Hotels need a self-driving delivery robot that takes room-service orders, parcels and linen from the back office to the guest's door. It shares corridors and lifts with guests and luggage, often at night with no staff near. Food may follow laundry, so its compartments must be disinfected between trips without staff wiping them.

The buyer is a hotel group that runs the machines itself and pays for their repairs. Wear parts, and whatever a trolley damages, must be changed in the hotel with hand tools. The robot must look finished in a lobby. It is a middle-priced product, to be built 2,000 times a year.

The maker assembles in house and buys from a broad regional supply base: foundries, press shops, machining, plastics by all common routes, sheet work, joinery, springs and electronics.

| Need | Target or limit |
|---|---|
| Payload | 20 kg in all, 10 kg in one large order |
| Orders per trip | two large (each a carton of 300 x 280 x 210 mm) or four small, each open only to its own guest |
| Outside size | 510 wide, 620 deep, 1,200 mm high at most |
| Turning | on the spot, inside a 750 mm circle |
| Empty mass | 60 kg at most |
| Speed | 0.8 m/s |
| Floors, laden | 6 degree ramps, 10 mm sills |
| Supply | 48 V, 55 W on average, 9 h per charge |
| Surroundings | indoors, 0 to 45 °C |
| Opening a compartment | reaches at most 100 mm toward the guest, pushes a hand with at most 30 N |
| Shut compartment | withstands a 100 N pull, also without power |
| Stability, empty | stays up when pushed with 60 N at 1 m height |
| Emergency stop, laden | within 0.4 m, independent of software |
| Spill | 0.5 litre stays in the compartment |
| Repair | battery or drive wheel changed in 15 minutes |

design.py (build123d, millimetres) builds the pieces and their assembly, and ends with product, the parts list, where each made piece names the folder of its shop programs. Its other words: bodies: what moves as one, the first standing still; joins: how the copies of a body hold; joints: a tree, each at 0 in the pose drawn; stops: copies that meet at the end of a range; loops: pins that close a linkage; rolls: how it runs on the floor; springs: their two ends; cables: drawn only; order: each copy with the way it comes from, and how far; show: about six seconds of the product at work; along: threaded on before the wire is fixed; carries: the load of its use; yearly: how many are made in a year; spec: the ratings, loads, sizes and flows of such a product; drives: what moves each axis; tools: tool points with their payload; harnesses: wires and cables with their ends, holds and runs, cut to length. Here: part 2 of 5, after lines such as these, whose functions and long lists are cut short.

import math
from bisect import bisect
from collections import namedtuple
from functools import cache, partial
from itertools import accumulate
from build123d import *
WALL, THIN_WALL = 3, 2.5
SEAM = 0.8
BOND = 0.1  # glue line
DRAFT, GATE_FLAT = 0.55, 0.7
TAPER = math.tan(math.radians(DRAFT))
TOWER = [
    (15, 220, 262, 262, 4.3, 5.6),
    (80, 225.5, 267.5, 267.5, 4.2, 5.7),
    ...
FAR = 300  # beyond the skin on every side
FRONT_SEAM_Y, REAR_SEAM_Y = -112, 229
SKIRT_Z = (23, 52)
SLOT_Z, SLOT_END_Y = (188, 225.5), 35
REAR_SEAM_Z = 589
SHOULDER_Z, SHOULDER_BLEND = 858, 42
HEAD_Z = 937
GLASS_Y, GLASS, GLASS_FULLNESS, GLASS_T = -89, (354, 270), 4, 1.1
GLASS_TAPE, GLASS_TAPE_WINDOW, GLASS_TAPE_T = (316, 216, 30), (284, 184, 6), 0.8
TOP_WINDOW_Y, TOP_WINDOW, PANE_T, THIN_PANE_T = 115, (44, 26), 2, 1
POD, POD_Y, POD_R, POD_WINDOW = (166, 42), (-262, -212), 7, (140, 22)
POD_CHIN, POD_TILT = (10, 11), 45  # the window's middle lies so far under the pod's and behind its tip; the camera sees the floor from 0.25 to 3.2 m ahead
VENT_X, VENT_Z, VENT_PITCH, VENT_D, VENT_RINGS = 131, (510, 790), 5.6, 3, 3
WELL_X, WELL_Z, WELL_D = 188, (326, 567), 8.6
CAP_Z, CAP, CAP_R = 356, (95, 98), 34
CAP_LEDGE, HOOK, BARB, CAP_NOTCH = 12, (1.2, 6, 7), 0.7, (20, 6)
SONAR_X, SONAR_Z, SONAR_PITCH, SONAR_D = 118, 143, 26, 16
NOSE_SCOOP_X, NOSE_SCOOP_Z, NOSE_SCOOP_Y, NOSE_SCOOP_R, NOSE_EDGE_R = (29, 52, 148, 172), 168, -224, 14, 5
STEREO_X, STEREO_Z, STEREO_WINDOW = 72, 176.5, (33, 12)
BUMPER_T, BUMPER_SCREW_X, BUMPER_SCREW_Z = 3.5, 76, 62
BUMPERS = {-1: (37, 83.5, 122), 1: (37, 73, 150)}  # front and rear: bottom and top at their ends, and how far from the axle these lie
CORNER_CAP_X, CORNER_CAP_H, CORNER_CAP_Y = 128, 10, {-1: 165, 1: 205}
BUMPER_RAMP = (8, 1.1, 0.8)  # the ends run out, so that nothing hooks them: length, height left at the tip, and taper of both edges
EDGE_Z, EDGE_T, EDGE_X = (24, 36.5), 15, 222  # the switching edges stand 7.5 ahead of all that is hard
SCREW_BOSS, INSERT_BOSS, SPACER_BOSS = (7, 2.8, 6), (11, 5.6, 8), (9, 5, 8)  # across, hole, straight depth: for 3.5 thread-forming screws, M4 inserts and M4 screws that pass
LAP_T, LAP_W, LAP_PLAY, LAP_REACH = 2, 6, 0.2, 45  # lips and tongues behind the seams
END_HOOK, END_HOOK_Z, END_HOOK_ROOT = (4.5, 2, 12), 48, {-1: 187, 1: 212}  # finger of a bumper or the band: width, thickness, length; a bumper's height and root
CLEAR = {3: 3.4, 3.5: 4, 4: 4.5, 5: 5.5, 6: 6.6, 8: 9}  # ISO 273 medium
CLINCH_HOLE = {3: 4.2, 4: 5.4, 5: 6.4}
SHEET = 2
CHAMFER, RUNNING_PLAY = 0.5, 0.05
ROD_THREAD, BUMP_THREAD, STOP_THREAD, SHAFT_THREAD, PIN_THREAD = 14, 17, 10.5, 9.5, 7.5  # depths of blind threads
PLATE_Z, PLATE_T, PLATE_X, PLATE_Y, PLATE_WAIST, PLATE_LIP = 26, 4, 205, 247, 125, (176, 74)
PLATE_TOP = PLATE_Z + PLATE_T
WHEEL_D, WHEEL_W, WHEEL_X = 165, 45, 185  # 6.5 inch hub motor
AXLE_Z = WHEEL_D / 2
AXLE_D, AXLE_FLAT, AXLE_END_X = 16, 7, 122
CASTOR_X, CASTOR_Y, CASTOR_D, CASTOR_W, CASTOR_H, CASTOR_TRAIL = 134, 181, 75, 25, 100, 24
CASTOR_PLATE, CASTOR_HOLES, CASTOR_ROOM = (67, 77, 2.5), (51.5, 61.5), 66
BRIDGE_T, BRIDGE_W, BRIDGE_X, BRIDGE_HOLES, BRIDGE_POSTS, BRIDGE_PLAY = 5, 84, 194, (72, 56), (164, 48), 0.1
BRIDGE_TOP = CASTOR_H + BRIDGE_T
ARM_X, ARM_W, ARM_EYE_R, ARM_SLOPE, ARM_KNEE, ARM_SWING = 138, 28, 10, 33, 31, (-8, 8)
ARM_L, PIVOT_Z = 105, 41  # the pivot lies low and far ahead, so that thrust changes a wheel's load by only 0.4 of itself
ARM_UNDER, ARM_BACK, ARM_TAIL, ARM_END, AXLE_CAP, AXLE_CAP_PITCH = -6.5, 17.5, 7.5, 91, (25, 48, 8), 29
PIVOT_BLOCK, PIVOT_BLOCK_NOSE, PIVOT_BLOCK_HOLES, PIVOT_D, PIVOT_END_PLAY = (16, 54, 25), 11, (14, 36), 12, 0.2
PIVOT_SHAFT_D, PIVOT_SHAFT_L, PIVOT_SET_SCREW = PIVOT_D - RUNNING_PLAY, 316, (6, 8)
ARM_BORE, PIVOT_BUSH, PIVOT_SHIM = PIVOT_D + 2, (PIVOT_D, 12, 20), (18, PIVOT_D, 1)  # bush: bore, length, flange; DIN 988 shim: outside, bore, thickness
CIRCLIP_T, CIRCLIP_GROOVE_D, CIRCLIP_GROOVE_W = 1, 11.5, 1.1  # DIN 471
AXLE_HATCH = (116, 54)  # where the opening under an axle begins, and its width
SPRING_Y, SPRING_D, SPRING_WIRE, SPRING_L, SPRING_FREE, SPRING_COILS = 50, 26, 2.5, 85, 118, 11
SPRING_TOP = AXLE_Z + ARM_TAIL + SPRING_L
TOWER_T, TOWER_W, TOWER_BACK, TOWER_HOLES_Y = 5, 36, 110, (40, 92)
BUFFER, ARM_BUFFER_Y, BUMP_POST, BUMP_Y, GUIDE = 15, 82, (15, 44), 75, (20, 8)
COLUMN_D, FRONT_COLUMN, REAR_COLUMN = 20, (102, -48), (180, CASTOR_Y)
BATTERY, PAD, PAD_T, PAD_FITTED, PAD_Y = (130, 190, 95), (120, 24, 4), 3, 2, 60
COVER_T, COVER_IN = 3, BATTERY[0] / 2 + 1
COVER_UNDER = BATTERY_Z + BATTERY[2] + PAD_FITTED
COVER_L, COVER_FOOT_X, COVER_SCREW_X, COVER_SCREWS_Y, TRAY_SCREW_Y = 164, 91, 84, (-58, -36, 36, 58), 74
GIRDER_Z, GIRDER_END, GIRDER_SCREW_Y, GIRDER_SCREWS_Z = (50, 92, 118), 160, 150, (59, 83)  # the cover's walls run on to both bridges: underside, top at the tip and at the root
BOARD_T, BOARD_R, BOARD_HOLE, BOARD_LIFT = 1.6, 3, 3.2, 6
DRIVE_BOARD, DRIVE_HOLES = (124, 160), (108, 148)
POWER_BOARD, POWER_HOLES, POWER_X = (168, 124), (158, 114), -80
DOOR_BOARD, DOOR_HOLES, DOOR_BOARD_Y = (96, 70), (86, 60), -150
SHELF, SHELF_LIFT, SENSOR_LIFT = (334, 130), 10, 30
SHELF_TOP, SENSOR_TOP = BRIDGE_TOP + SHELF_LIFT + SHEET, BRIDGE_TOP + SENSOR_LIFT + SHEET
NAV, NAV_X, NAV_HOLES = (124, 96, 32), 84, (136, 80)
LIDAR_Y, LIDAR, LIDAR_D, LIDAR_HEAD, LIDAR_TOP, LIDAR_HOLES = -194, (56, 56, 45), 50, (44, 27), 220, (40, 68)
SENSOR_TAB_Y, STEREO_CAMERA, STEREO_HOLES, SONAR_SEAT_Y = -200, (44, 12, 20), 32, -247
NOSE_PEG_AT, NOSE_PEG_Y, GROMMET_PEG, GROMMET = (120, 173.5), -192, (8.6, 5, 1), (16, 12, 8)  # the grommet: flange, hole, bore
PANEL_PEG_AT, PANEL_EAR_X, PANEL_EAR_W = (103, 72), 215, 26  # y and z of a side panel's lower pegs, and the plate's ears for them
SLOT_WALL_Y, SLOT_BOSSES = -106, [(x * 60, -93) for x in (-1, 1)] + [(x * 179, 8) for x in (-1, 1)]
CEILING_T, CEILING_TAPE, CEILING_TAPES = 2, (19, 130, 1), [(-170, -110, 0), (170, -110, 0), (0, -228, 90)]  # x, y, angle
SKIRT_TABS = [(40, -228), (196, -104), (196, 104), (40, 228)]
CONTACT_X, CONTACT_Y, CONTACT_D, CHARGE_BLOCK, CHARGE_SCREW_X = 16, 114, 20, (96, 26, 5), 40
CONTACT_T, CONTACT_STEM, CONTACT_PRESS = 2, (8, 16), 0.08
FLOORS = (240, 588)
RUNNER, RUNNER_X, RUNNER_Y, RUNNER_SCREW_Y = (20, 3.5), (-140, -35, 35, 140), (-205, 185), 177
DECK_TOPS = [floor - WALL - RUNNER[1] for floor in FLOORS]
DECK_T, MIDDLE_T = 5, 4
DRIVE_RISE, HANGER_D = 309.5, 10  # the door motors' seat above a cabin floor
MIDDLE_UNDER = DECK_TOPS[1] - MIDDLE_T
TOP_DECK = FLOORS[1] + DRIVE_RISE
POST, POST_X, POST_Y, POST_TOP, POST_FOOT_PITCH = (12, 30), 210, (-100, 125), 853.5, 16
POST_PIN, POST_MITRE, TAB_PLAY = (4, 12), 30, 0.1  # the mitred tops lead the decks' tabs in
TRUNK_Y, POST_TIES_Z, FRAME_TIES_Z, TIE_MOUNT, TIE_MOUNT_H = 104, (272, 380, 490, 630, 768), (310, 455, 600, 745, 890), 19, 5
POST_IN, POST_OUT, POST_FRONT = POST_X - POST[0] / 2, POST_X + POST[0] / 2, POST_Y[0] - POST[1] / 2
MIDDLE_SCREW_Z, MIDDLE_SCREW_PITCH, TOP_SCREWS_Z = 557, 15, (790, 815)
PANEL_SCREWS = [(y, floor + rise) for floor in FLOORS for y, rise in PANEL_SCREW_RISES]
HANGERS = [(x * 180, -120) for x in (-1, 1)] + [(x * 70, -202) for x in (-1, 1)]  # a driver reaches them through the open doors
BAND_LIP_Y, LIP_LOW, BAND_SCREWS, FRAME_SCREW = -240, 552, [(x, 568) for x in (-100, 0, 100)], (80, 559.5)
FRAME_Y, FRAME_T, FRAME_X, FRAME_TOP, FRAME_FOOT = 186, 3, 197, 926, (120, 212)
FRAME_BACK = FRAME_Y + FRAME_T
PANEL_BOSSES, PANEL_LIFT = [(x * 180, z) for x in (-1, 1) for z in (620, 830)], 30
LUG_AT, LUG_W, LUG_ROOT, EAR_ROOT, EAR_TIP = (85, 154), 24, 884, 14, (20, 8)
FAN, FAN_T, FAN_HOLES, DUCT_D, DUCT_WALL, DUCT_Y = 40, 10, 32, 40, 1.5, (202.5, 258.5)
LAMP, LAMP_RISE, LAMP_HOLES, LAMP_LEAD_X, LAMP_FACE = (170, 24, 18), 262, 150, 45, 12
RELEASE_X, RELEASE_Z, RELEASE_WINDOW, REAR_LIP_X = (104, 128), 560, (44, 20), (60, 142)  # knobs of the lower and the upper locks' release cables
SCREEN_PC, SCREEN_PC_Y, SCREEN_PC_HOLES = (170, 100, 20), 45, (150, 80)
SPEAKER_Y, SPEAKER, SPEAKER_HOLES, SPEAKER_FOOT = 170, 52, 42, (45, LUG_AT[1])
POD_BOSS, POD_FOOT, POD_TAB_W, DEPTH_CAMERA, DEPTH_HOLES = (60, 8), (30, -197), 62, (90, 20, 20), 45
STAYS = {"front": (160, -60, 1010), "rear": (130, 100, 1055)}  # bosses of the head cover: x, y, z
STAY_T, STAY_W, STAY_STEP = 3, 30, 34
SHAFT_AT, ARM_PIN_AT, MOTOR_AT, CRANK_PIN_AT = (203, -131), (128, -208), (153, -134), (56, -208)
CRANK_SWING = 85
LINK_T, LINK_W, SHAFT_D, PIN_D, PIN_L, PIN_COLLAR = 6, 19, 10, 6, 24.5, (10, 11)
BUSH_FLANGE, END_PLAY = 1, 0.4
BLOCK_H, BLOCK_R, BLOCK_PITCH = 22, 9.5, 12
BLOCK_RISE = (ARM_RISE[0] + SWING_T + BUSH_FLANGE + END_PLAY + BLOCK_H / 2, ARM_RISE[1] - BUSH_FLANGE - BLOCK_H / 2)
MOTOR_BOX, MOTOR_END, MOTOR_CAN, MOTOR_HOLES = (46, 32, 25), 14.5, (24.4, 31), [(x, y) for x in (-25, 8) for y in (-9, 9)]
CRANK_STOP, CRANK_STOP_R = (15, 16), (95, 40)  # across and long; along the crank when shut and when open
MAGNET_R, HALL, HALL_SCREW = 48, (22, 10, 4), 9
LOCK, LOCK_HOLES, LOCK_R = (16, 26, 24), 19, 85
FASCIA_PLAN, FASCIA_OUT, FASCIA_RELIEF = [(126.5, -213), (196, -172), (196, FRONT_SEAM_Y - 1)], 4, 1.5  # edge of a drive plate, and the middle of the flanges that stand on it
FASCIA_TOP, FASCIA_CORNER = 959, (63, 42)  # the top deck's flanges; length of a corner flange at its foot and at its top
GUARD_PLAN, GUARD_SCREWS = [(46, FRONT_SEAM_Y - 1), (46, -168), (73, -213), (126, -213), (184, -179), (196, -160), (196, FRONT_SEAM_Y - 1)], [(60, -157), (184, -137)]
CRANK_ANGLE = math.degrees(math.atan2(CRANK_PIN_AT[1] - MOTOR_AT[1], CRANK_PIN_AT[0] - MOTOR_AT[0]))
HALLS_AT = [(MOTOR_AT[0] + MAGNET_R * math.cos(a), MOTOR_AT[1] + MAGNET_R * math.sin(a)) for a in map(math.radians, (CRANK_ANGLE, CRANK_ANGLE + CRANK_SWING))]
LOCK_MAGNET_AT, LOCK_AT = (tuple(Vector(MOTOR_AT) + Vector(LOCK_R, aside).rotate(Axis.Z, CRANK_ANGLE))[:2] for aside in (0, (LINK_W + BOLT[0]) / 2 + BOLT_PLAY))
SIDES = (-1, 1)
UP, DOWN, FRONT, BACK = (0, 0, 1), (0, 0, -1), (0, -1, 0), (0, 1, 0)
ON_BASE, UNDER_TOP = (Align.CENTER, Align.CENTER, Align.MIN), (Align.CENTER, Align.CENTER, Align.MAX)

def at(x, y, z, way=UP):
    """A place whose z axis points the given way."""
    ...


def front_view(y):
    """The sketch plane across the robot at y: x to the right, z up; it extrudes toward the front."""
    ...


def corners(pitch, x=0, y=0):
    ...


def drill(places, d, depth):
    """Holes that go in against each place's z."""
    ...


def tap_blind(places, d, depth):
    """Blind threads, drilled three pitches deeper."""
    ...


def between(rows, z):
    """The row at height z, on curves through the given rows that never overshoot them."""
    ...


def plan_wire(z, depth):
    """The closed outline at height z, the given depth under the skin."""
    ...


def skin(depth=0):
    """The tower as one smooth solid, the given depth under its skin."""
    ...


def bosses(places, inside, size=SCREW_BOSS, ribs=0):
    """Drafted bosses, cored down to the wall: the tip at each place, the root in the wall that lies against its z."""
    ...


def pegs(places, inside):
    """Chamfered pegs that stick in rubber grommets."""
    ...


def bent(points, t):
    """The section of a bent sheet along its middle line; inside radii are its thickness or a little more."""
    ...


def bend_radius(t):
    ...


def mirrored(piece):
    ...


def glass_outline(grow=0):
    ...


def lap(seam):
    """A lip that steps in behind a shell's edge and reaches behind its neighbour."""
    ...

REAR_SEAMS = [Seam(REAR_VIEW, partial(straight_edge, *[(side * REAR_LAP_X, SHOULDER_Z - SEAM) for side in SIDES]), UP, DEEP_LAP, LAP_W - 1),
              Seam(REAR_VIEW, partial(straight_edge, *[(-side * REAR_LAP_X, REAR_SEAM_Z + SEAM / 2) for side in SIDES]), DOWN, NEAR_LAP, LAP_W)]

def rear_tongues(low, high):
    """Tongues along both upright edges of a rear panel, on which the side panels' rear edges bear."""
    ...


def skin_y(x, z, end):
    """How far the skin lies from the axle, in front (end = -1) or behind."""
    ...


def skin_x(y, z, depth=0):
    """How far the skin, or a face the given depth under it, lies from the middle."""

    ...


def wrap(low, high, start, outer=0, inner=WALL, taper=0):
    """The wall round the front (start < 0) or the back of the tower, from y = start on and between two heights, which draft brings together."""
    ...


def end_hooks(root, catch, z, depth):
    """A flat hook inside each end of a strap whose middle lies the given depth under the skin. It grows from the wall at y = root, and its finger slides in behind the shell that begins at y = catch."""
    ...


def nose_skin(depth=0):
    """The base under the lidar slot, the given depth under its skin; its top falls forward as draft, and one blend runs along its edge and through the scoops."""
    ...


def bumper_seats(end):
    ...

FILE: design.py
def make_nose():
    eyes = [(side * SONAR_X + k * SONAR_PITCH / 2, SONAR_Z) for side in SIDES for k in SIDES]
    with BuildPart() as nose:
        with Locations((0, FRONT_SEAM_Y - SEAM - FAR / 2, SKIRT_Z[1] + SEAM)):
            Box(2 * FAR, FAR, FAR, align=ON_BASE)
        add(nose_skin(), mode=Mode.INTERSECT)
        add(nose_skin(WALL), mode=Mode.SUBTRACT)
        extrude(Plane.XY.offset(SLOT_Z[0]) * lidar_notch(), amount=8, both=True, mode=Mode.SUBTRACT)
        add(bosses([at(x, SONAR_SEAT_Y, z, BACK) for x, z in eyes], skin(WALL / 2), (SONAR_D + 4, SONAR_D / 2, 1)))  # sleeves
        with Locations(*[at(x, SONAR_SEAT_Y + 1, z, FRONT) for x, z in eyes]):
            Cone(SONAR_D / 2 + 0.25, SONAR_D / 2, 26, align=ON_BASE, mode=Mode.SUBTRACT)
        with BuildSketch(front_view(NOSE_SCOOP_Y)):
            with Locations(*[(side * STEREO_X, STEREO_Z) for side in SIDES]):
                SlotOverall(STEREO_WINDOW[0] - 3, STEREO_WINDOW[1] - 3)
        extrude(amount=-WALL, mode=Mode.SUBTRACT)
        add(pegs([at(side * NOSE_PEG_AT[0], NOSE_PEG_Y, NOSE_PEG_AT[1], BACK) for side in SIDES], nose_skin(WALL / 2)))
        add(bosses(bumper_seats(-1), skin(WALL / 2), SPACER_BOSS))
        drill(bumper_seats(-1), CLEAR[4], 30)
    return nose.part


def lidar_notch(shrink=0):
    """Plan of the opening in the nose round the lidar's head; it widens to the rear."""
    with BuildSketch() as notch:
        r = LIDAR_D / 2 + 2 - shrink
        with BuildLine():
            Polyline((r, LIDAR_Y), (r + 5, SLOT_WALL_Y), (-r - 5, SLOT_WALL_Y), (-r, LIDAR_Y))
            ThreePointArc((-r, LIDAR_Y), (0, LIDAR_Y - r), (r, LIDAR_Y))
        make_face()
    return notch.sketch


def blind_sector(depth=0):
    """The wedge behind the lidar's 270 degrees, the given depth behind the slot's wall, which leans back as draft."""
    with BuildPart() as sector:
        for z, lean in ((SLOT_Z[0] - 10, 0), (SLOT_Z[1] + 10, 3.2)):
            y, shift = SLOT_WALL_Y + depth + lean, LIDAR_Y + 2 + (depth + lean) * math.sqrt(2)
            with BuildSketch(Plane.XY.offset(z)) as section:
                Polygon((shift - y, y), (y - shift, y), (FAR, FAR + shift), (-FAR, FAR + shift), align=None)
                fillet(section.vertices().group_by(Axis.Y)[0], 20 - depth)
        loft()
    return sector.part


def make_slot_floor():
    under, top = SLOT_Z[0] - THIN_WALL, DECK_TOPS[0] - DECK_T
    with BuildPart() as lining:
        with BuildSketch(Plane.XY.offset(under)):
            add(Face(plan_wire(under, WALL + SEAM)).moved(Pos(0, 0, -under)))
            Polygon((-FAR, FRONT_SEAM_Y), (FAR, FRONT_SEAM_Y), (FAR, SLOT_END_Y + 20), (-FAR, SLOT_END_Y + 20), align=None, mode=Mode.INTERSECT)
            add(lidar_notch(SEAM))
            with Locations((0, LIDAR_Y)):
                Circle(LIDAR_D / 2 + 5, mode=Mode.SUBTRACT)
        extrude(amount=THIN_WALL)
        with BuildPart():
            with BuildSketch(Plane.XZ):
                half = between(TOWER, under)[0] - WALL - 1
                Polygon((-half, under), (half, under), (half - 0.6, top), (0.6 - half, top), align=None)
            extrude(amount=FAR, both=True)
            add(blind_sector(), mode=Mode.INTERSECT)
        with BuildPart(mode=Mode.SUBTRACT):
            add(blind_sector(THIN_WALL))
            split(bisect_by=Plane.XY.offset(top - THIN_WALL), keep=Keep.BOTTOM)
        with BuildSketch(Plane.XY.offset(top)):  # the top flange that is screwed under the deck
            y, shift = SLOT_WALL_Y + 22, LIDAR_Y + 36
            Polygon((shift - y, y), (y - shift, y), (FAR, FAR + shift), (-FAR, FAR + shift), align=None)
            with Locations(*[(side * FRONT_COLUMN[0], FRONT_COLUMN[1]) for side in SIDES]):
                Circle(COLUMN_D / 2 + 2)
            with Locations(*SLOT_BOSSES):
                Circle((CLEAR[4] + 0.5) / 2)
        extrude(amount=-THIN_WALL, mode=Mode.SUBTRACT)
    return lining.part


def vent_holes(z):
    """Front view of a pair of fan outlets, each a hexagon of holes."""
    with BuildSketch() as holes:
        for row in range(-VENT_RINGS, VENT_RINGS + 1):
            with Locations(*both_sides(VENT_X, z + row * VENT_PITCH * math.sin(math.radians(60)))):
                with GridLocations(VENT_PITCH, 0, 2 * VENT_RINGS + 1 - abs(row), 1):
                    Circle(VENT_D / 2)
    return holes.sketch


def duct_sockets(z):
    """Rings behind the fan outlets, in which the ducts are bonded."""
    r = DUCT_D / 2 + BOND
    with BuildPart() as rings:
        with Locations(*[at(side * VENT_X, DUCT_Y[1] - 5, z, BACK) for side in SIDES]):
            Cone(r + 1.4, r + 1.6, 20, align=ON_BASE)
            Cone(r + 0.05, r - 0.15, 20, align=ON_BASE, mode=Mode.SUBTRACT)
        add(skin(WALL / 2), mode=Mode.INTERSECT)
    return rings.part


def make_upper_rear_panel():
    with BuildPart() as panel:
        add(wrap(REAR_SEAM_Z + SEAM / 2, SHOULDER_Z - SEAM, REAR_SEAM_Y + SEAM))
        add(bosses([at(x, FRAME_BACK + PANEL_LIFT, z, FRONT) for x, z in PANEL_BOSSES], skin(WALL / 2), INSERT_BOSS, ribs=0.8))
        add([duct_sockets(VENT_Z[1]), rear_tongues(REAR_SEAM_Z + LAP_W, SHOULDER_Z - LAP_W), *map(lap, REAR_SEAMS)])
        extrude(front_view(FAR) * vent_holes(VENT_Z[1]), amount=50, mode=Mode.SUBTRACT)
    return panel.part


def screw_wells(depth=0):
    """The wells in which the lower rear panel's screws sit, the given depth under their skin."""
    with BuildPart() as wells:
        with Locations(*[at(side * WELL_X, FRAME_BACK + 2 - depth, z, BACK) for side in SIDES for z in WELL_Z]):
            Cone(WELL_D / 2 + depth, WELL_D / 2 + depth + 0.9, 90, align=ON_BASE)
    return wells.part


def cap_outline(grow=0):
    with BuildSketch() as outline:
        with Locations((0, CAP_Z)):
            RectangleRounded(CAP[0] + 2 * grow, CAP[1] + 2 * grow, CAP_R + grow)
    return outline.sketch


CAP_SEAT_Y = TOWER[3][3] - THIN_WALL


def make_lower_rear_panel():
    with BuildPart() as panel:
        with Locations((0, REAR_SEAM_Y + SEAM + FAR / 2, SKIRT_Z[1] + SEAM)):
            Box(2 * FAR, FAR, REAR_SEAM_Z - SKIRT_Z[1] - 1.5 * SEAM, align=ON_BASE)
        add(skin(WALL), mode=Mode.SUBTRACT)
        add(screw_wells(2))
        add(skin(), mode=Mode.INTERSECT)
        add(screw_wells(), mode=Mode.SUBTRACT)
        drill([at(side * WELL_X, FRAME_BACK, z, FRONT) for side in SIDES for z in WELL_Z], CLEAR[4] + 0.5, 3)
        extrude(front_view(CAP_SEAT_Y) * cap_outline(3), amount=THIN_WALL)  # rebate for the service cap
        extrude(front_view(CAP_SEAT_Y) * cap_outline(SEAM), amount=-5, mode=Mode.SUBTRACT)
        extrude(front_view(CAP_SEAT_Y) * cap_outline(-CAP_LEDGE), amount=5, mode=Mode.SUBTRACT)
        with BuildSketch(front_view(CAP_SEAT_Y)):  # lets a fingernail get behind the cap
            with Locations((0, CAP_Z + CAP[1] / 2 - CAP_NOTCH[1] / 2)):
                SlotOverall(*CAP_NOTCH)
        extrude(amount=5, mode=Mode.SUBTRACT)
        with BuildSketch(front_view(CAP_SEAT_Y - THIN_WALL)):  # lips for the cap's hooks
            with Locations(*[(side * (CAP[0] / 2 - CAP_LEDGE + HOOK[0] / 2), CAP_Z) for side in SIDES]):
                Rectangle(HOOK[0], HOOK[1] + 4)
        extrude(amount=HOOK[2] - THIN_WALL, taper=DRAFT)
        add([duct_sockets(VENT_Z[0]), rear_tongues(SKIRT_Z[1] + LAP_W, REAR_SEAM_Z - LAP_W)])
        extrude(front_view(FAR) * vent_holes(VENT_Z[0]), amount=50, mode=Mode.SUBTRACT)
        add(bosses(bumper_seats(1), skin(WALL / 2), SPACER_BOSS))
        drill(bumper_seats(1), CLEAR[4], 30)
    return panel.part


def make_service_cap():
    with BuildPart() as cap:
        with BuildSketch():
            RectangleRounded(*CAP, CAP_R)
            with Locations((0, -CAP[1] / 2)):
                SlotOverall(*CAP_NOTCH, mode=Mode.SUBTRACT)  # finger notch
        extrude(amount=THIN_WALL)
        with BuildSketch(Plane.XZ):  # snap hooks: 30 degrees in, 45 degrees out
            x, z = CAP[0] / 2 - CAP_LEDGE - 0.2, 0.2 - HOOK[2]
            Polygon((x - HOOK[0], 0), (x - HOOK[0] + 0.2, z - 2.8), (x - 0.2, z - 2.8), (x + BARB, z - BARB - 0.5), (x + BARB, z - BARB), (x, z), (x, 0), align=None)
            mirror(about=Plane.YZ)
        extrude(amount=HOOK[1] / 2, both=True)
    return cap.part


def lead_way():
    """Front view of the notch between the skirts for the safety edges' leads."""
    with BuildSketch(Plane.XZ) as notch:
        Polygon((-4, SKIRT_Z[0] + 4), (4, SKIRT_Z[0] + 4), (5.5, SKIRT_Z[1]), (-5.5, SKIRT_Z[1]), align=None)
    return notch.sketch


def hook_catch(end):
    """Where a bumper's finger goes behind the skirt."""
    return end * (BUMPERS[end][2] + BUMPER_RAMP[0] + 2)


def hook_ways():
    """Side view of the notches in a skirt for the bumpers' hooks."""
    with BuildSketch(Plane.YZ) as notches:
        for end in SIDES:
            a, b = sorted((hook_catch(end), end * (END_HOOK_ROOT[end] + 2)))
            Polygon((a, END_HOOK_Z - END_HOOK[1]), (b, END_HOOK_Z - END_HOOK[1]), (b + 0.4, SKIRT_Z[1]), (a - 0.4, SKIRT_Z[1]), align=None)
    return notches.sketch


@cache
def make_right_skirt():
    with BuildPart() as skirt:
        with Locations((SEAM / 2 + FAR / 2, 0, SKIRT_Z[0])):
            Box(FAR, 2 * FAR, SKIRT_Z[1] - SKIRT_Z[0], align=ON_BASE)
        add(skin(WALL), mode=Mode.SUBTRACT)
        with BuildSketch(Plane.XY.offset(SKIRT_Z[0])):  # tabs under the bottom plate
            for x, y in SKIRT_TABS:
                SlotCenterPoint((x + 40, y) if x > abs(y) else (x, y + math.copysign(40, y)), (x, y), 22)
            with Locations(*SKIRT_TABS):
                Circle(CLEAR[5] / 2, mode=Mode.SUBTRACT)
        extrude(amount=WALL)
        add(skin(), mode=Mode.INTERSECT)
        extrude(lead_way(), amount=FAR, both=True, mode=Mode.SUBTRACT)
        extrude(hook_ways(), amount=FAR, both=True, mode=Mode.SUBTRACT)
    return skirt.part


def make_left_skirt():
    return mirrored(make_right_skirt())


def corner_notch(end, shrink=0):
    """What a corner cap takes of its bumper's right-hand top edge."""
    top = BUMPERS[end][1] + 1
    with BuildPart() as notch:
        with BuildSketch(front_view(end * (BUMPERS[end][2] - 1))):
            low = top - CORNER_CAP_H + shrink
            Polygon((CORNER_CAP_X + 2 * shrink, top), (CORNER_CAP_X + 18 + shrink, low), (FAR, low), (FAR, top), align=None)
        extrude(amount=FAR, dir=Vector(0, end, -TAPER).normalized())
    return notch.part


def bumper_face_y(end):
    """The flat under the heads of a bumper's screws."""
    return round(skin_y(BUMPER_SCREW_X, BUMPER_SCREW_Z, end) + BUMPER_T - 1, 1)


def end_ramps(end):
    """What the ramps take off a bumper's two ends."""
    (low, top, start), (length, tip, taper) = BUMPERS[end], BUMPER_RAMP
    high = top + 1 - CORNER_CAP_H
    with BuildPart() as ramps:
        with Locations((0, end * start, low - 1)):
            Box(2 * FAR, 2 * length, high - low + 2, align=ON_BASE)
        for y, proud, inset in ((end * (start + length), BUMPER_T - BOND, 2 * BOND), (end * start, tip, taper)):
            right = [(skin_x(y, z, -proud), z) for z in (low + inset, (low + high) / 2, high - inset)]
            with BuildSketch(front_view(y)):
                with BuildLine():
                    for side in SIDES:
                        ThreePointArc(*[(side * x, z) for x, z in right])
                    for x, z in right[::2]:
                        Line(*both_sides(x, z))
                make_face()
        loft(ruled=True, mode=Mode.SUBTRACT)
    return ramps.part


def bumper(end):
    low, high, start = BUMPERS[end]
    with BuildPart() as part:
        add(wrap(low, high, end * start, -BUMPER_T, -BOND, TAPER))
        add([corner_notch(end), mirrored(corner_notch(end))], mode=Mode.SUBTRACT)
        add(end_ramps(end), mode=Mode.SUBTRACT)
        add(end_hooks(end * END_HOOK_ROOT[end], hook_catch(end), END_HOOK_Z, -BUMPER_T / 2))
        drill(bumper_seats(end), CLEAR[4], 30)
        drill([at(side * BUMPER_SCREW_X, end * bumper_face_y(end), BUMPER_SCREW_Z, (0, -end, 0)) for side in SIDES], 9, 5)
    return part.part


def make_front_bumper():
    return bumper(-1)


def make_rear_bumper():
    return bumper(1)


@cache
def corner_cap(end):
    with BuildPart() as cap:
        add(corner_notch(end, BOND))
        split(bisect_by=front_view(end * CORNER_CAP_Y[end]), keep=Keep.TOP if end < 0 else Keep.BOTTOM)
        add(skin(-BUMPER_T), mode=Mode.INTERSECT)
        add(skin(-BOND), mode=Mode.SUBTRACT)
    return cap.part


def make_front_right_corner_cap():
    return corner_cap(-1)


def make_rear_right_corner_cap():
    return corner_cap(1)


def make_front_left_corner_cap():
    return mirrored(corner_cap(-1))


def make_rear_left_corner_cap():
    return mirrored(corner_cap(1))


def pod_chin(depth=0):
    """The plane of the pod's slanted underside, the given depth under its skin."""
    return Plane(Location((0, -POD_CHIN[0], POD_Y[1] - POD_Y[0] - POD_CHIN[1]), (POD_TILT, 0, 0))).offset(-depth)


def pod_skin(depth=0):
    """The camera pod, standing on its rim, the given depth under its skin."""
    with BuildPart() as pod:
        with BuildSketch():
            SlotOverall(POD[0] - 2 * depth, POD[1] - 2 * depth)
        extrude(amount=POD_Y[1] - POD_Y[0] - depth, taper=1)
        fillet(pod.edges().group_by(Axis.Z)[-1], POD_R - depth)
        split(bisect_by=pod_chin(depth), keep=Keep.BOTTOM)
    return pod.part


def make_camera_pod():
    with BuildPart() as pod:
        add(pod_skin())
        add(pod_skin(THIN_WALL), mode=Mode.SUBTRACT)
        add(bosses(level(both_sides(*POD_BOSS), 0, DOWN), pod_skin((THIN_WALL + THIN_PANE_T) / 2), INSERT_BOSS))
        with BuildSketch(pod_chin(THIN_PANE_T)):
            with Locations((0, -THIN_PANE_T / 2)):
                SlotOverall(POD_WINDOW[0] + 1.6, POD_WINDOW[1] + 1.6)
        extrude(amount=WALL, dir=UP, mode=Mode.SUBTRACT)
        with BuildSketch(pod_chin(THIN_PANE_T)):
            SlotOverall(DEPTH_CAMERA[0] + 6, POD_WINDOW[1] - 6)
        extrude(amount=WALL, dir=DOWN, mode=Mode.SUBTRACT)
    return pod.part


def pane(size, t):
    with BuildPart() as part:
        with BuildSketch():
            SlotOverall(*size)
        extrude(amount=t)
    return part.part


def make_pod_window():
    return pane(POD_WINDOW, THIN_PANE_T)


def make_top_window():
    return pane(TOP_WINDOW, PANE_T)


def make_stereo_window():
    return pane(STEREO_WINDOW, THIN_PANE_T)


def make_cover_glass():
    with BuildPart() as glass:
        extrude(glass_outline(), amount=GLASS_T, dir=UP)
    return glass.part


def foam_frame(outline, window, t):
    with BuildPart() as frame:
        with BuildSketch():
            RectangleRounded(*outline)
            RectangleRounded(*window, mode=Mode.SUBTRACT)
        extrude(amount=t)
    return frame.part


def make_glass_tape():
    return foam_frame(GLASS_TAPE, GLASS_TAPE_WINDOW, GLASS_TAPE_T)


def safety_edge(end):
    """A switching edge under a bumper; its mitred ends run out into the sides."""
    with BuildPart() as edge:
        add(wrap(*EDGE_Z, end * CORNER_CAP_Y[end], -EDGE_T, -BOND))
        Box(2 * EDGE_X, 2 * FAR, FAR, mode=Mode.INTERSECT)
    return edge.part


def make_front_safety_edge():
    return safety_edge(-1)


def make_rear_safety_edge():
    return safety_edge(1)


# ---------------------------------------------------------------- chassis


def both_sides(x, *rest):
    return [(side * x, *rest) for side in SIDES]


def level(points, z, way=UP):
    """Places at the points of a plan, all at height z."""
    return [at(x, y, z, way) for x, y in points]


def upright(points, y, way=BACK):
    """Places at the points of a front view, all at y."""
    return [at(x, y, z, way) for x, z in points]


def flange(points, t, plane, start, end):
    """Adds a bent strip, drawn on the plane, between two distances from it."""
    extrude(plane.offset(start) * bent(points, t), amount=end - start, dir=plane.z_dir)


def symmetric(points, r):
    """An outline from the corners of its right half, rounded."""
    with BuildSketch() as outline:
        Polygon(*points, *[(-x, y) for x, y in points[::-1]], align=None)
        fillet(outline.vertices(), r)
    return outline.sketch


PIVOT_FACE_X, PIVOT_SHIM_X = (ARM_X + k * (ARM_W / 2 + BUSH_FLANGE + PIVOT_END_PLAY) for k in SIDES)

CIRCLIP_X = PIVOT_SHIM_X + PIVOT_SHIM[2]
CIRCLIP_GROOVE_X = CIRCLIP_X + CIRCLIP_T - CIRCLIP_GROOVE_W
COVER_FEET, TRAY_FEET = [p for y in COVER_SCREWS_Y for p in both_sides(COVER_SCREW_X, y)], corners((2 * COVER_SCREW_X, 2 * TRAY_SCREW_Y))
BRIDGE_FEET = [p for end in SIDES for p in corners(BRIDGE_HOLES, 0, end * CASTOR_Y)]
SHELF_FEET, SENSOR_FEET = corners(BRIDGE_POSTS, 0, CASTOR_Y), [p for y in (0, BRIDGE_POSTS[1] / 2) for p in both_sides(BRIDGE_POSTS[0] / 2, y - CASTOR_Y)]
PIVOT_FEET = [p for y in PIVOT_BLOCK_HOLES for p in both_sides(PIVOT_FACE_X - PIVOT_BLOCK[0] / 2, y - ARM_L)]
TOWER_FEET = [p for y in TOWER_HOLES_Y for p in both_sides(ARM_X, y)]
SKIRT_FEET = [p for tab in SKIRT_TABS for p in both_sides(*tab)]


def panel_grommets():
    return [at(side * PANEL_EAR_X, end * PANEL_PEG_AT[0], PANEL_PEG_AT[1], (side, 0, 0)) for side in SIDES for end in SIDES]


def girder_screws(y, x=COVER_IN + COVER_T):
    return [at(side * x, y, z, (side, 0, 0)) for side in SIDES for z in GIRDER_SCREWS_Z]


def make_bottom_plate():
    middle, lip, ear = PLATE_Z + PLATE_T / 2, PLATE_Y - PLATE_T / 2, PANEL_EAR_X - PLATE_T / 2
    with BuildPart() as plate:
        flange([(-lip, PLATE_LIP[1]), (-lip, middle), (lip, middle), (lip, PLATE_LIP[1])], PLATE_T, Plane.YZ, -PLATE_LIP[0] / 2, PLATE_LIP[0] / 2)
        with BuildSketch(Plane.XY.offset(PLATE_Z)):
            RectangleRounded(2 * PLATE_X, 2 * PLATE_WAIST, 8)
            with Locations(*both_sides(WHEEL_X + 3, 0)):
                RectangleRounded(WHEEL_W + 15, WHEEL_D + 9, 6, mode=Mode.SUBTRACT)
            with Locations(*both_sides(WHEEL_X, 0)):  # an axle cap and its motor come out downward
                RectangleRounded(2 * (WHEEL_X - AXLE_HATCH[0]), AXLE_HATCH[1], 8, mode=Mode.SUBTRACT)
        extrude(amount=PLATE_T)
        with BuildSketch(Plane.XY.offset(PLATE_Z)):  # the battery comes out downward
            RectangleRounded(BATTERY[0] + 3, BATTERY[1] + 4 * SHEET, 6)
        extrude(amount=PLATE_T, mode=Mode.SUBTRACT)
        for side, y in corners((2, 2 * PANEL_PEG_AT[0])):
            flange([(side * (ear - 14), middle), (side * ear, middle), (side * ear, PANEL_PEG_AT[1] + PANEL_EAR_W / 2)], PLATE_T, front_view(y), -PANEL_EAR_W / 2, PANEL_EAR_W / 2)
        drill(panel_grommets(), GROMMET[1], PLATE_T)
        drill(level(corners((2 * CASTOR_X, 2 * CASTOR_Y)), PLATE_TOP), 2 * CASTOR_ROOM, PLATE_T)
        drill(level(PIVOT_FEET + both_sides(*FRONT_COLUMN), PLATE_TOP), CLEAR[6], PLATE_T)
        drill(level(BRIDGE_FEET + TOWER_FEET + both_sides(ARM_X, BUMP_Y), PLATE_TOP), CLEAR[5], PLATE_T)
        drill(level(both_sides(CONTACT_X, CONTACT_Y), PLATE_TOP), 16, PLATE_T)
        drill(level(COVER_FEET, PLATE_TOP), 5, PLATE_T)
        drill(level(TRAY_FEET + both_sides(CHARGE_SCREW_X, CONTACT_Y) + SKIRT_FEET, PLATE_TOP), 4, PLATE_T)
        for end in SIDES:
            drill(upright(both_sides(BUMPER_SCREW_X, BUMPER_SCREW_Z), end * PLATE_Y, (0, end, 0)), 4, PLATE_T)
    return plate.part


def make_castor_bridge():
    foot, wing, riser = PLATE_TOP + BRIDGE_T / 2, CASTOR_H + BRIDGE_T / 2, COVER_IN - BRIDGE_PLAY - BRIDGE_T / 2
    taper = CASTOR_X + CASTOR_PLATE[0] / 2 + 4
    with BuildPart() as bridge:
        flange([(-BRIDGE_X, wing), (-riser, wing), (-riser, foot), (riser, foot), (riser, wing), (BRIDGE_X, wing)], BRIDGE_T, Plane.XZ, -BRIDGE_W / 2, BRIDGE_W / 2)
        extrude(symmetric([(taper, -BRIDGE_W / 2), (BRIDGE_X, -18), (BRIDGE_X, 18), (taper, BRIDGE_W / 2)], 8), amount=BRIDGE_TOP, mode=Mode.INTERSECT)
        drill(level(corners(BRIDGE_HOLES), PLATE_TOP + BRIDGE_T), 5, BRIDGE_T)
        drill([p for end in SIDES for p in girder_screws(end * (CASTOR_Y - GIRDER_SCREW_Y), riser + BRIDGE_T / 2)], 6, BRIDGE_T)
        drill(level([p for side in SIDES for p in corners(CASTOR_HOLES, side * CASTOR_X)], BRIDGE_TOP), CLEAR[8], BRIDGE_T)
        drill(level(corners(BRIDGE_POSTS) + both_sides(BRIDGE_POSTS[0] / 2, 0), BRIDGE_TOP), 4, BRIDGE_T)
        drill(level(both_sides(REAR_COLUMN[0], 0), BRIDGE_TOP), CLEAR[6], BRIDGE_T)
    return bridge.part


def make_pivot_block():
    """The origin lies under the pivot."""
    with BuildPart() as block:
        with Locations((0, PIVOT_BLOCK[1] / 2 - PIVOT_BLOCK_NOSE, 0)):
            Box(*PIVOT_BLOCK, align=ON_BASE)
        drill([at(PIVOT_BLOCK[0] / 2, 0, PIVOT_Z - PLATE_TOP, (1, 0, 0))], PIVOT_D, PIVOT_BLOCK[0])  # 12 H7 for the shaft
        drill([(0, 0, PIVOT_BLOCK[2])], PIVOT_SET_SCREW[0], PLATE_TOP + PIVOT_BLOCK[2] - PIVOT_Z)
        tap_blind(level([(0, y) for y in PIVOT_BLOCK_HOLES], 0, DOWN), 6, 10)
    return block.part


def make_pivot_shaft():
    """It stands still in both pivot blocks. Each arm swings on it by itself, so that each drive wheel follows the floor on its own spring."""
    with BuildPart() as shaft:
        Cylinder(PIVOT_SHAFT_D / 2, PIVOT_SHAFT_L)
        chamfer(shaft.edges().filter_by(GeomType.CIRCLE), CHAMFER)
        for low in (-CIRCLIP_GROOVE_X - CIRCLIP_GROOVE_W, CIRCLIP_GROOVE_X):
            ring(PIVOT_D, CIRCLIP_GROOVE_D, low, low + CIRCLIP_GROOVE_W, Mode.SUBTRACT)
    return shaft.part


ARM_EYE = Vector(-ARM_L, PIVOT_Z - AXLE_Z)


def arm_outline():
    """Side view of a suspension arm: the axle at the origin, the pivot down toward -x."""
    seat, hump = AXLE_D / 2 + 0.05, AXLE_CAP_PITCH / 2 + 7
    over, tip, under = (ARM_EYE + Vector(ARM_EYE_R, 0).rotate(Axis.Z, ARM_SLOPE + turn) for turn in (90, 180, 270))
    with BuildSketch() as outline:
        with BuildLine():
            FilletPolyline(over, (-ARM_KNEE, ARM_BACK), (hump, ARM_BACK), (hump + 12, ARM_TAIL), (ARM_END, ARM_TAIL), radius=8)
            Polyline((ARM_END, ARM_TAIL), (ARM_END, ARM_UNDER), (seat, ARM_UNDER), (seat, -0.05))
            ThreePointArc((seat, -0.05), (0, AXLE_D / 2), (-seat, -0.05))
            Line((-seat, -0.05), (-seat, ARM_UNDER))
            FilletPolyline((-seat, ARM_UNDER), (-ARM_KNEE - 1, ARM_UNDER), under, radius=8)
            ThreePointArc(under, tip, over)
        make_face()
        fillet([v for v in outline.vertices() if abs(v.X - ARM_END) < 0.01 or abs(v.Y - ARM_UNDER) < 0.01 and abs(v.X) < hump], 1)
    return outline.sketch


def make_suspension_arm():
    with BuildPart() as arm:
        extrude(arm_outline(), amount=ARM_W / 2, both=True)
        drill([ARM_EYE + (0, 0, ARM_W / 2)], ARM_BORE, ARM_W)  # 14 H7 for a bush from each side
        chamfer([rim for rim in arm.edges().filter_by(GeomType.CIRCLE) if math.isclose(rim.radius, ARM_BORE / 2)], CHAMFER)
        tap_blind([at(k * AXLE_CAP_PITCH / 2, ARM_UNDER, 0, FRONT) for k in SIDES], 6, 15)
        drill([at(SPRING_Y, ARM_TAIL, 0, BACK)], CLEAR[6], ARM_TAIL - ARM_UNDER)
        drill([at(ARM_BUFFER_Y, ARM_TAIL, 0, BACK)], 4, ARM_TAIL - ARM_UNDER)
    return arm.part


def make_axle_cap():
    with BuildPart() as cap:
        with BuildSketch():
            Rectangle(*AXLE_CAP[:2])
            with GridLocations(0, AXLE_CAP_PITCH, 1, 2):
                Circle(CLEAR[6] / 2, mode=Mode.SUBTRACT)
        extrude(amount=AXLE_CAP[2])
    return cap.part


def make_spring_tower():
    foot, top, web = PLATE_TOP + TOWER_T / 2, SPRING_TOP + TOWER_T / 2, TOWER_BACK - TOWER_T / 2
    with BuildPart() as tower:
        flange([(TOWER_HOLES_Y[0] - 10, foot), (web, foot), (web, top), (SPRING_Y - 14, top)], TOWER_T, Plane.YZ, -TOWER_W / 2, TOWER_W / 2)
        drill([(0, y, PLATE_TOP + TOWER_T) for y in TOWER_HOLES_Y], 5, TOWER_T)
        drill([(0, BUMP_Y, PLATE_TOP + TOWER_T)], 4, TOWER_T)
        drill([(0, y, SPRING_TOP + TOWER_T) for y in (SPRING_Y, BUMP_Y)], CLEAR[6], TOWER_T)
    return tower.part


def make_suspension_spring():
    with BuildPart() as spring:
        Cylinder(SPRING_D / 2, SPRING_L, align=ON_BASE)
        Cylinder(SPRING_D / 2 - SPRING_WIRE, SPRING_L, align=ON_BASE, mode=Mode.SUBTRACT)
    return spring.part


def tapped_rod(d, length, thread, depth, both=True):
    with BuildPart() as rod:
        Cylinder(d / 2, length, align=ON_BASE)
        chamfer(rod.edges().filter_by(GeomType.CIRCLE), CHAMFER)
        tap_blind([at(0, 0, length), at(0, 0, 0, DOWN)][:1 + both], thread, depth)
    return rod.part


def make_spring_guide():
    with BuildPart() as guide:
        Cylinder(GUIDE[0] / 2, GUIDE[1], align=ON_BASE)
        chamfer(guide.edges().filter_by(GeomType.CIRCLE), CHAMFER)
        drill([(0, 0, GUIDE[1])], 6, GUIDE[1])
    return guide.part


def make_bump_post():
    return tapped_rod(*BUMP_POST, 6, BUMP_THREAD, both=False)


def make_front_column():
    return tapped_rod(COLUMN_D, DECK_TOPS[0] - DECK_T - PLATE_TOP, 6, ROD_THREAD)


def make_rear_column():
    return tapped_rod(COLUMN_D, DECK_TOPS[0] - DECK_T - BRIDGE_TOP, 6, ROD_THREAD)


def make_charging_block():
    with BuildPart() as block:
        with BuildSketch():
            RectangleRounded(*CHARGE_BLOCK[:2], 6)
        extrude(amount=CHARGE_BLOCK[2])
        drill(level(both_sides(CONTACT_X, 0), 0, DOWN), CONTACT_STEM[0], CHARGE_BLOCK[2])
        drill(level(both_sides(CHARGE_SCREW_X, 0), 0, DOWN), CLEAR[5], CHARGE_BLOCK[2])
    return block.part


def make_charging_contact():
    with BuildPart() as contact:
        Cylinder(CONTACT_D / 2, CONTACT_T, align=UNDER_TOP)
        Cylinder((CONTACT_STEM[0] + CONTACT_PRESS) / 2, CONTACT_STEM[1], align=ON_BASE)  # knurled where it sits in the block
        rims = contact.edges().filter_by(GeomType.CIRCLE).sort_by(Axis.Z)
        chamfer([rims[0], rims[-1]], CHAMFER)
        tap_blind([at(0, 0, CONTACT_STEM[1])], 4, PIN_THREAD)
    return contact.part


def make_battery_tray():
    """The door under the bottom plate, on which the pack stands."""
    end, middle = BATTERY[1] / 2 + 0.5 + SHEET / 2, PLATE_Z - SHEET / 2
    with BuildPart() as tray:
        with BuildSketch(Plane.XY.offset(PLATE_Z - SHEET)):
            RectangleRounded(2 * COVER_FOOT_X, COVER_L, 4)
        extrude(amount=SHEET)
        flange([(-end, middle + 34), (-end, middle), (end, middle), (end, middle + 34)], SHEET, Plane.YZ, -50, 50)
        drill(level(TRAY_FEET, PLATE_Z), CLEAR[4] + 0.5, SHEET)
        drill(level(COVER_FEET, PLATE_Z), CLEAR[6], SHEET)
    return tray.part


def hat(half, foot, height, t=SHEET):
    """Middle line of a hat section that stands on zero: half its outer width, half the width over its feet, its height."""
    x, low, high = half - t / 2, t / 2, height - t / 2
    return [(-foot, low), (-x, low), (-x, high), (x, high), (x, low), (foot, low)]


def make_battery_cover():
    """A tunnel over the pack, and the backbone of the base: its walls are girders from one castor bridge to the other, and the bottom plate hangs on its feet."""
    height, (low, tip, root) = COVER_UNDER + COVER_T - PLATE_TOP, (z - PLATE_TOP for z in GIRDER_Z)
    girder = symmetric([(GIRDER_END, low), (GIRDER_END, tip), (CASTOR_Y - BRIDGE_W / 2 - 4, tip), (COVER_L / 2 + 4, root)], 5)
    with BuildPart() as cover:
        flange(hat(COVER_IN + COVER_T, COVER_FOOT_X, height, COVER_T), COVER_T, Plane.XZ, -COVER_L / 2, COVER_L / 2)
        for side in SIDES:
            extrude(Plane.YZ.offset(side * COVER_IN) * girder, amount=COVER_T, dir=(side, 0, 0))
        drill([Pos(0, 0, -PLATE_TOP) * p for end in SIDES for p in girder_screws(end * GIRDER_SCREW_Y)], CLEAR[6] + 0.4, COVER_T)
        drill(level(COVER_FEET + TRAY_FEET, COVER_T), CLEAR[5] + 0.5, COVER_T)
        drill(level(corners(DRIVE_HOLES), height), CLINCH_HOLE[3], COVER_T)
    return cover.part


def make_battery_pad():
    with BuildPart() as pad:
        with BuildSketch():
            RectangleRounded(*PAD)
        extrude(amount=PAD_T)
    return pad.part


def make_electronics_shelf():
    with BuildPart() as shelf:
        with BuildSketch():
            RectangleRounded(*SHELF, 6)
        extrude(amount=SHEET)
        drill(level(corners(BRIDGE_POSTS), SHEET), CLEAR[4], SHEET)
        drill(level(corners(POWER_HOLES, POWER_X) + corners(NAV_HOLES, NAV_X), SHEET), CLINCH_HOLE[3], SHEET)
    return shelf.part


STEREO_SCREWS = [p for k in SIDES for p in both_sides(STEREO_X + k * STEREO_HOLES / 2, STEREO_Z)]


def make_sensor_bracket():
    middle, tab, inner, outer = SENSOR_TOP - SHEET / 2, SENSOR_TAB_Y + SHEET / 2, STEREO_X - 26, NOSE_PEG_AT[0] + 14
    with BuildPart() as bracket:
        outline = symmetric([(32, LIDAR_Y - 42), (32, tab + 4), (outer + 4, tab + 4), (outer + 4, LIDAR_Y + 62)], 3)
        extrude(Plane.XY.offset(SENSOR_TOP - SHEET) * outline, amount=SHEET)
        for side in SIDES:
            flange([(tab + 10, middle), (tab, middle), (tab, STEREO_Z + 6.5)], SHEET, Plane.YZ, side * inner, side * outer)
        drill(level(SENSOR_FEET, SENSOR_TOP), CLEAR[4], SHEET)
        drill(level(corners(LIDAR_HOLES, 0, LIDAR_Y), SENSOR_TOP), CLINCH_HOLE[3], SHEET)
        drill(upright(STEREO_SCREWS, SENSOR_TAB_Y + SHEET), CLEAR[3], SHEET)
        with BuildSketch(front_view(SENSOR_TAB_Y + SHEET)):  # notches for the cameras' leads
            with Locations(*both_sides(STEREO_X, STEREO_Z + 8)):
                SlotCenterToCenter(16, 8, rotation=90)
        extrude(amount=SHEET, mode=Mode.SUBTRACT)
        drill(upright(both_sides(*NOSE_PEG_AT), SENSOR_TAB_Y + SHEET), GROMMET[1], SHEET)
    return bracket.part


def board(size, holes):
    with BuildPart() as part:
        with BuildSketch():
            RectangleRounded(*size, BOARD_R)
            with Locations(*corners(holes)):
                Circle(BOARD_HOLE / 2, mode=Mode.SUBTRACT)
        extrude(amount=BOARD_T)
    return part.part


def make_drive_board():
    return board(DRIVE_BOARD, DRIVE_HOLES)


def make_power_board():
    return board(POWER_BOARD, POWER_HOLES)


def make_door_board():
    return board(DOOR_BOARD, DOOR_HOLES)


# ---------------------------------------------------------------- frame

POSTS = [(side * POST_X, y) for y in POST_Y for side in SIDES]
POST_PLACES = [Location((x, y, 0), 0 if x > 0 else 180) for x, y in POSTS]
TAB_OUT = POST_IN - TAB_PLAY
POST_FEET = [(x, y + k * POST_FOOT_PITCH / 2) for x, y in POSTS for k in SIDES]
RUNNER_FEET = both_sides(RUNNER_X[2], RUNNER_SCREW_Y)
BLOCK_SCREWS_Z = [floor + rise + k * BLOCK_PITCH / 2 for floor in FLOORS for rise in BLOCK_RISE for k in SIDES]
MOTOR_FEET = [p for x, y in MOTOR_HOLES for p in both_sides(MOTOR_AT[0] + x, MOTOR_AT[1] + y)]
HALL_FEET = [p for x, y in HALLS_AT for p in both_sides(x - HALL_SCREW, y)]
GUARD_FEET = [(side * x, y) for side in SIDES for x, y in GUARD_SCREWS]
RELEASES = [p for x in RELEASE_X for p in both_sides(x, RELEASE_Z)]
LOCK_FEET = [p for k in SIDES for p in both_sides(*tuple(Vector(LOCK_AT) + Vector(k * LOCK_HOLES / 2, 0).rotate(Axis.Z, CRANK_ANGLE))[:2])]
STAY_FEET = both_sides(STAYS["front"][0], STAYS["front"][1] + STAY_STEP) + both_sides(STAYS["rear"][0], STAYS["rear"][1] - STAY_STEP)
BRACKET_FEET = both_sides(*POD_FOOT) + both_sides(*SPEAKER_FOOT)
CRANK_STOPS_AT = [tuple(Vector(MOTOR_AT) + Vector(r, k * (LINK_W + CRANK_STOP[0]) / 2).rotate(Axis.Z, CRANK_ANGLE + swing))[:2] for k, r, swing in zip(SIDES, CRANK_STOP_R, (0, CRANK_SWING))]


def make_lower_deck():
    """Closed over the battery and the boards, so that nothing spilt can drip on them."""
    top, edge = DECK_TOPS[0], POST_OUT + 2
    with BuildPart() as deck:
        outline = symmetric([(120, -250), (196, -185), (edge, -120), (edge, TRUNK_Y - 20), (POST_IN - 10, TRUNK_Y - 20), (POST_IN - 10, TRUNK_Y + 6),
                             (edge, TRUNK_Y + 6), (edge, 150), (190, FRAME_FOOT[1] + 14)], 4)
        extrude(Plane.XY.offset(top - DECK_T) * outline, amount=DECK_T)
        drill(level(POSTS, top), POST_PIN[0] + 0.2, DECK_T)
        drill(level(POST_FEET, top), CLEAR[5], DECK_T)
        drill(level(both_sides(*FRONT_COLUMN) + both_sides(*REAR_COLUMN), top), CLEAR[6] + 0.4, DECK_T)
        drill(level(SLOT_BOSSES + RUNNER_FEET + both_sides(*FRAME_FOOT), top), 4, DECK_T)
    return deck.part


def make_slot_ceiling():
    y, shift = SLOT_WALL_Y + 2, LIDAR_Y + 4.5
    with BuildPart() as ceiling:
        with BuildSketch():
            add(Face(plan_wire(SLOT_Z[1], WALL + SEAM)).moved(Pos(0, 0, -SLOT_Z[1])))
            add(symmetric([(y - shift, y), (FAR, FAR + shift), (FAR, 2 * FAR)], 20), mode=Mode.SUBTRACT)
            with Locations(*POSTS[:2]):
                SlotCenterToCenter(POST_FOOT_PITCH, 12, rotation=90, mode=Mode.SUBTRACT)
        extrude(amount=CEILING_T, dir=UP)
    return ceiling.part


def post(y):
    """Its inner face is toward -x."""
    with BuildPart() as part:
        with Locations((0, 0, DECK_TOPS[0])):
            Box(*POST, POST_TOP - DECK_TOPS[0], align=ON_BASE)
        split(bisect_by=Plane(Location((POST[0] / 2, 0, POST_TOP), (0, -POST_MITRE, 0))), keep=Keep.BOTTOM)
        drill([at(0, 0, DECK_TOPS[0], DOWN)], POST_PIN[0], POST_PIN[1] - 2)
        with Locations((0, 0, DECK_TOPS[0] + POST_PIN[1] - 2)):  # the drill's point
            Cone(POST_PIN[0] / 2, 0.1, 0.28 * POST_PIN[0], align=ON_BASE, mode=Mode.SUBTRACT)
        tap_blind(level([(0, k * POST_FOOT_PITCH / 2) for k in SIDES], DECK_TOPS[0], DOWN), 5, 13)
        drill([at(POST[0] / 2, k * MIDDLE_SCREW_PITCH / 2, MIDDLE_SCREW_Z, (1, 0, 0)) for k in SIDES], CLEAR[5], POST[0])
        drill([at(POST[0] / 2, 0, z, (1, 0, 0)) for z in TOP_SCREWS_Z], 5, POST[0])
        drill([at(POST[0] / 2, 0, z, (1, 0, 0)) for on, z in PANEL_SCREWS if on == y], CLEAR[4], POST[0])
        if y < 0:
            drill(upright([(0, z) for z in BLOCK_SCREWS_Z], POST[1] / 2), CLEAR[4], POST[1])
    return part.part


def make_front_post():
    return post(POST_Y[0])


def make_rear_post():
    return post(POST_Y[1])


def post_tabs(top, t, low, width):
    """Adds the four tabs of a deck that are screwed to the posts."""
    middle, x = top - t / 2, TAB_OUT - t / 2
    for side in SIDES:
        for y in POST_Y:
            flange([(side * (x - 10), middle), (side * x, middle), (side * x, low)], t, front_view(y), -width / 2, width / 2)


def top_tab_holes():
    return [at(side * (TAB_OUT - SHEET), y, z, (-side, 0, 0)) for side in SIDES for y in POST_Y for z in TOP_SCREWS_Z]


def middle_tab_holes(x, out):
    return [at(side * x, y + k * MIDDLE_SCREW_PITCH / 2, MIDDLE_SCREW_Z, (out * side, 0, 0)) for side in SIDES for y in POST_Y for k in SIDES]


def door_drive_holes(top):
    """Cuts the holes for one level's motors, locks, crank stops and guards, Hall switches and board."""
    drill(level(both_sides(*MOTOR_AT), top), 11, SHEET)
    drill(level(both_sides(*LOCK_AT), top), 12, SHEET)
    drill(level([p for stop in CRANK_STOPS_AT for p in both_sides(*stop)], top), CLEAR[4], SHEET)
    drill(level(MOTOR_FEET + LOCK_FEET, top), CLEAR[3], SHEET)
    drill(level(HALL_FEET + corners(DOOR_HOLES, 0, DOOR_BOARD_Y), top), CLINCH_HOLE[3], SHEET)
    drill(level(GUARD_FEET, top), CLINCH_HOLE[4], SHEET)


DECK_EDGE, MIDDLE_EDGE = (POST_IN - t - bend_radius(t) - 1 for t in (SHEET, MIDDLE_T))


def make_middle_deck():
    top = DECK_TOPS[1]
    with BuildPart() as deck:
        outline = symmetric([(120, BAND_LIP_Y + 10), (120, -252), (166, -228), (199, -188), (212, -150), (212, POST_FRONT - 6), (MIDDLE_EDGE, POST_FRONT - 6), (MIDDLE_EDGE, FRAME_Y - 1)], 4)
        extrude(Plane.XY.offset(MIDDLE_UNDER) * outline, amount=MIDDLE_T)
        with BuildSketch(Plane.XY.offset(top)):  # reliefs beside the rear lips
            with Locations(*both_sides(sum(REAR_LIP_X) / 2, FRAME_Y)):
                RectangleRounded(REAR_LIP_X[1] - REAR_LIP_X[0] + 2 * MIDDLE_T, 22, 1)
        extrude(amount=-MIDDLE_T, mode=Mode.SUBTRACT)
        middle, front, rear = top - MIDDLE_T / 2, BAND_LIP_Y + MIDDLE_T / 2, FRAME_Y - MIDDLE_T / 2
        flange([(front + 10, middle), (front, middle), (front, LIP_LOW)], MIDDLE_T, Plane.YZ, BAND_SCREWS[0][0] - 14, BAND_SCREWS[-1][0] + 14)
        for side in SIDES:
            flange([(rear - 10, middle), (rear, middle), (rear, LIP_LOW)], MIDDLE_T, Plane.YZ, side * REAR_LIP_X[0], side * REAR_LIP_X[1])
        post_tabs(top, MIDDLE_T, MIDDLE_SCREW_Z - 9, POST[1])
        drill(middle_tab_holes(TAB_OUT, 1), CLINCH_HOLE[5], MIDDLE_T)
        drill(level(HANGERS, top), CLEAR[4], MIDDLE_T)
        drill(level(RUNNER_FEET, top), CLINCH_HOLE[4], MIDDLE_T)
        drill(upright(BAND_SCREWS, BAND_LIP_Y + MIDDLE_T), CLEAR[4], MIDDLE_T)
        drill(upright(both_sides(*FRAME_SCREW), FRAME_Y), CLINCH_HOLE[4], MIDDLE_T)
        drill(upright(RELEASES, FRAME_Y), 6, MIDDLE_T)
    return deck.part


def make_hanger():
    return tapped_rod(HANGER_D, MIDDLE_UNDER - FLOORS[0] - DRIVE_RISE, 4, SHAFT_THREAD)


def edge_plane(start, end):
    """The upright plane across an edge of a plan at its start: x points out of the plan, z back along the edge."""
    along = (Vector(*end) - Vector(*start)).normalized()
    return Plane(start, along.rotate(Axis.Z, -90), -along)


def fascia(start, end, deck, top, lengths=None):
    """A flange bent up on an edge of a plate whose top face lies at deck; lengths, at its foot and at its top, cut it short of the edge's end."""
    plane, middle = edge_plane(start, end), deck - SHEET / 2
    foot, crown = lengths or [math.dist(start, end) - FASCIA_RELIEF] * 2
    with BuildPart() as wall:
        flange([(-SHEET, middle), (FASCIA_OUT, middle), (FASCIA_OUT, top)], SHEET, plane, -foot, -FASCIA_RELIEF)
        if crown < foot:
            with BuildSketch(Plane(start, -plane.z_dir, plane.x_dir)):
                Polygon((foot, deck + 2 * SHEET), (foot, top), (crown, top), align=None)
            extrude(amount=2 * FASCIA_OUT, mode=Mode.SUBTRACT)
    return wall.part


def make_door_drive_plate():
    """A tray: its flanges reach up to the middle deck and shut the lower door drives in."""
    (corner, side, rear), top = FASCIA_PLAN, MIDDLE_UNDER - 1.5 - FLOORS[0] - DRIVE_RISE + SHEET
    walls = [fascia(corner, side, SHEET, top), fascia(side, (rear[0], POST_FRONT - 1), SHEET, top)]
    with BuildPart() as plate:
        extrude(symmetric(FASCIA_PLAN, 2), amount=SHEET)
        add([fascia(*both_sides(*corner), SHEET, top), *walls, *map(mirrored, walls)])
        door_drive_holes(SHEET)
        drill(level(HANGERS, SHEET), CLEAR[4], SHEET)
    return plate.part

def make_top_deck():
    """Its three front flanges reach up into the head cover and shut the head off from the upper cabin."""
    corner, side, _ = FASCIA_PLAN
    wall, knee = fascia(corner, side, TOP_DECK, FASCIA_TOP, FASCIA_CORNER), edge_plane(corner, side).offset(-FASCIA_CORNER[0] - FASCIA_RELIEF).origin
    with BuildPart() as deck:
        outline = symmetric([corner, (knee.X, knee.Y), (195, -160), (DECK_EDGE, -130), (DECK_EDGE, TRUNK_Y - 24), (165, TRUNK_Y - 24), (165, TRUNK_Y + 4), (DECK_EDGE, TRUNK_Y + 4),
                             (DECK_EDGE, 144), (165, FRAME_Y - 6)], 3)
        extrude(Plane.XY.offset(TOP_DECK - SHEET) * outline, amount=SHEET)
        add([fascia(*both_sides(*corner), TOP_DECK, FASCIA_TOP), wall, mirrored(wall)])
        with BuildSketch(front_view(corner[1])):  # the pod drops into this notch
            with Locations((0, HEAD_Z + POD[1] / 2)):
                RectangleRounded(POD[0] + 2 * SEAM, 2 * (POD[1] + SEAM), POD[1] / 2 + SEAM)
        extrude(amount=2 * FASCIA_OUT, mode=Mode.SUBTRACT)
        post_tabs(TOP_DECK, SHEET, TOP_SCREWS_Z[0] - 10, POST[1] - 4)
        drill(top_tab_holes(), CLEAR[5] + 0.5, SHEET)
        drill([at(side * TAB_OUT, y, z, (side, 0, 0)) for side in SIDES for y, z in PANEL_SCREWS if z > TOP_SCREWS_Z[0]], CLEAR[8], SHEET)
        door_drive_holes(TOP_DECK)
        drill(level(STAY_FEET + BRACKET_FEET, TOP_DECK), CLEAR[5], SHEET)
        drill(level(corners(SCREEN_PC_HOLES, 0, SCREEN_PC_Y), TOP_DECK), CLEAR[3], SHEET)
        with BuildSketch(Plane.XY.offset(TOP_DECK)):  # notches for the rear frame's lugs
            with Locations(*both_sides(LUG_AT[0], FRAME_Y)):
                RectangleRounded(LUG_W + 4, 2 * (FRAME_Y - LUG_AT[1] + 11), 2)
        extrude(amount=-SHEET, mode=Mode.SUBTRACT)
    return deck.part


FANS = [p for z in VENT_Z for p in both_sides(VENT_X, z)]
FAN_SCREWS = [(x + k * FAN_HOLES / 2, z + k * FAN_HOLES / 2) for x, z in FANS for k in SIDES]
LAMPS = [(0, floor + LAMP_RISE) for floor in FLOORS]
LAMP_SCREWS = [p for _, z in LAMPS for p in both_sides(LAMP_HOLES / 2, z)]
WELLS = [p for z in WELL_Z for p in both_sides(WELL_X, z)]
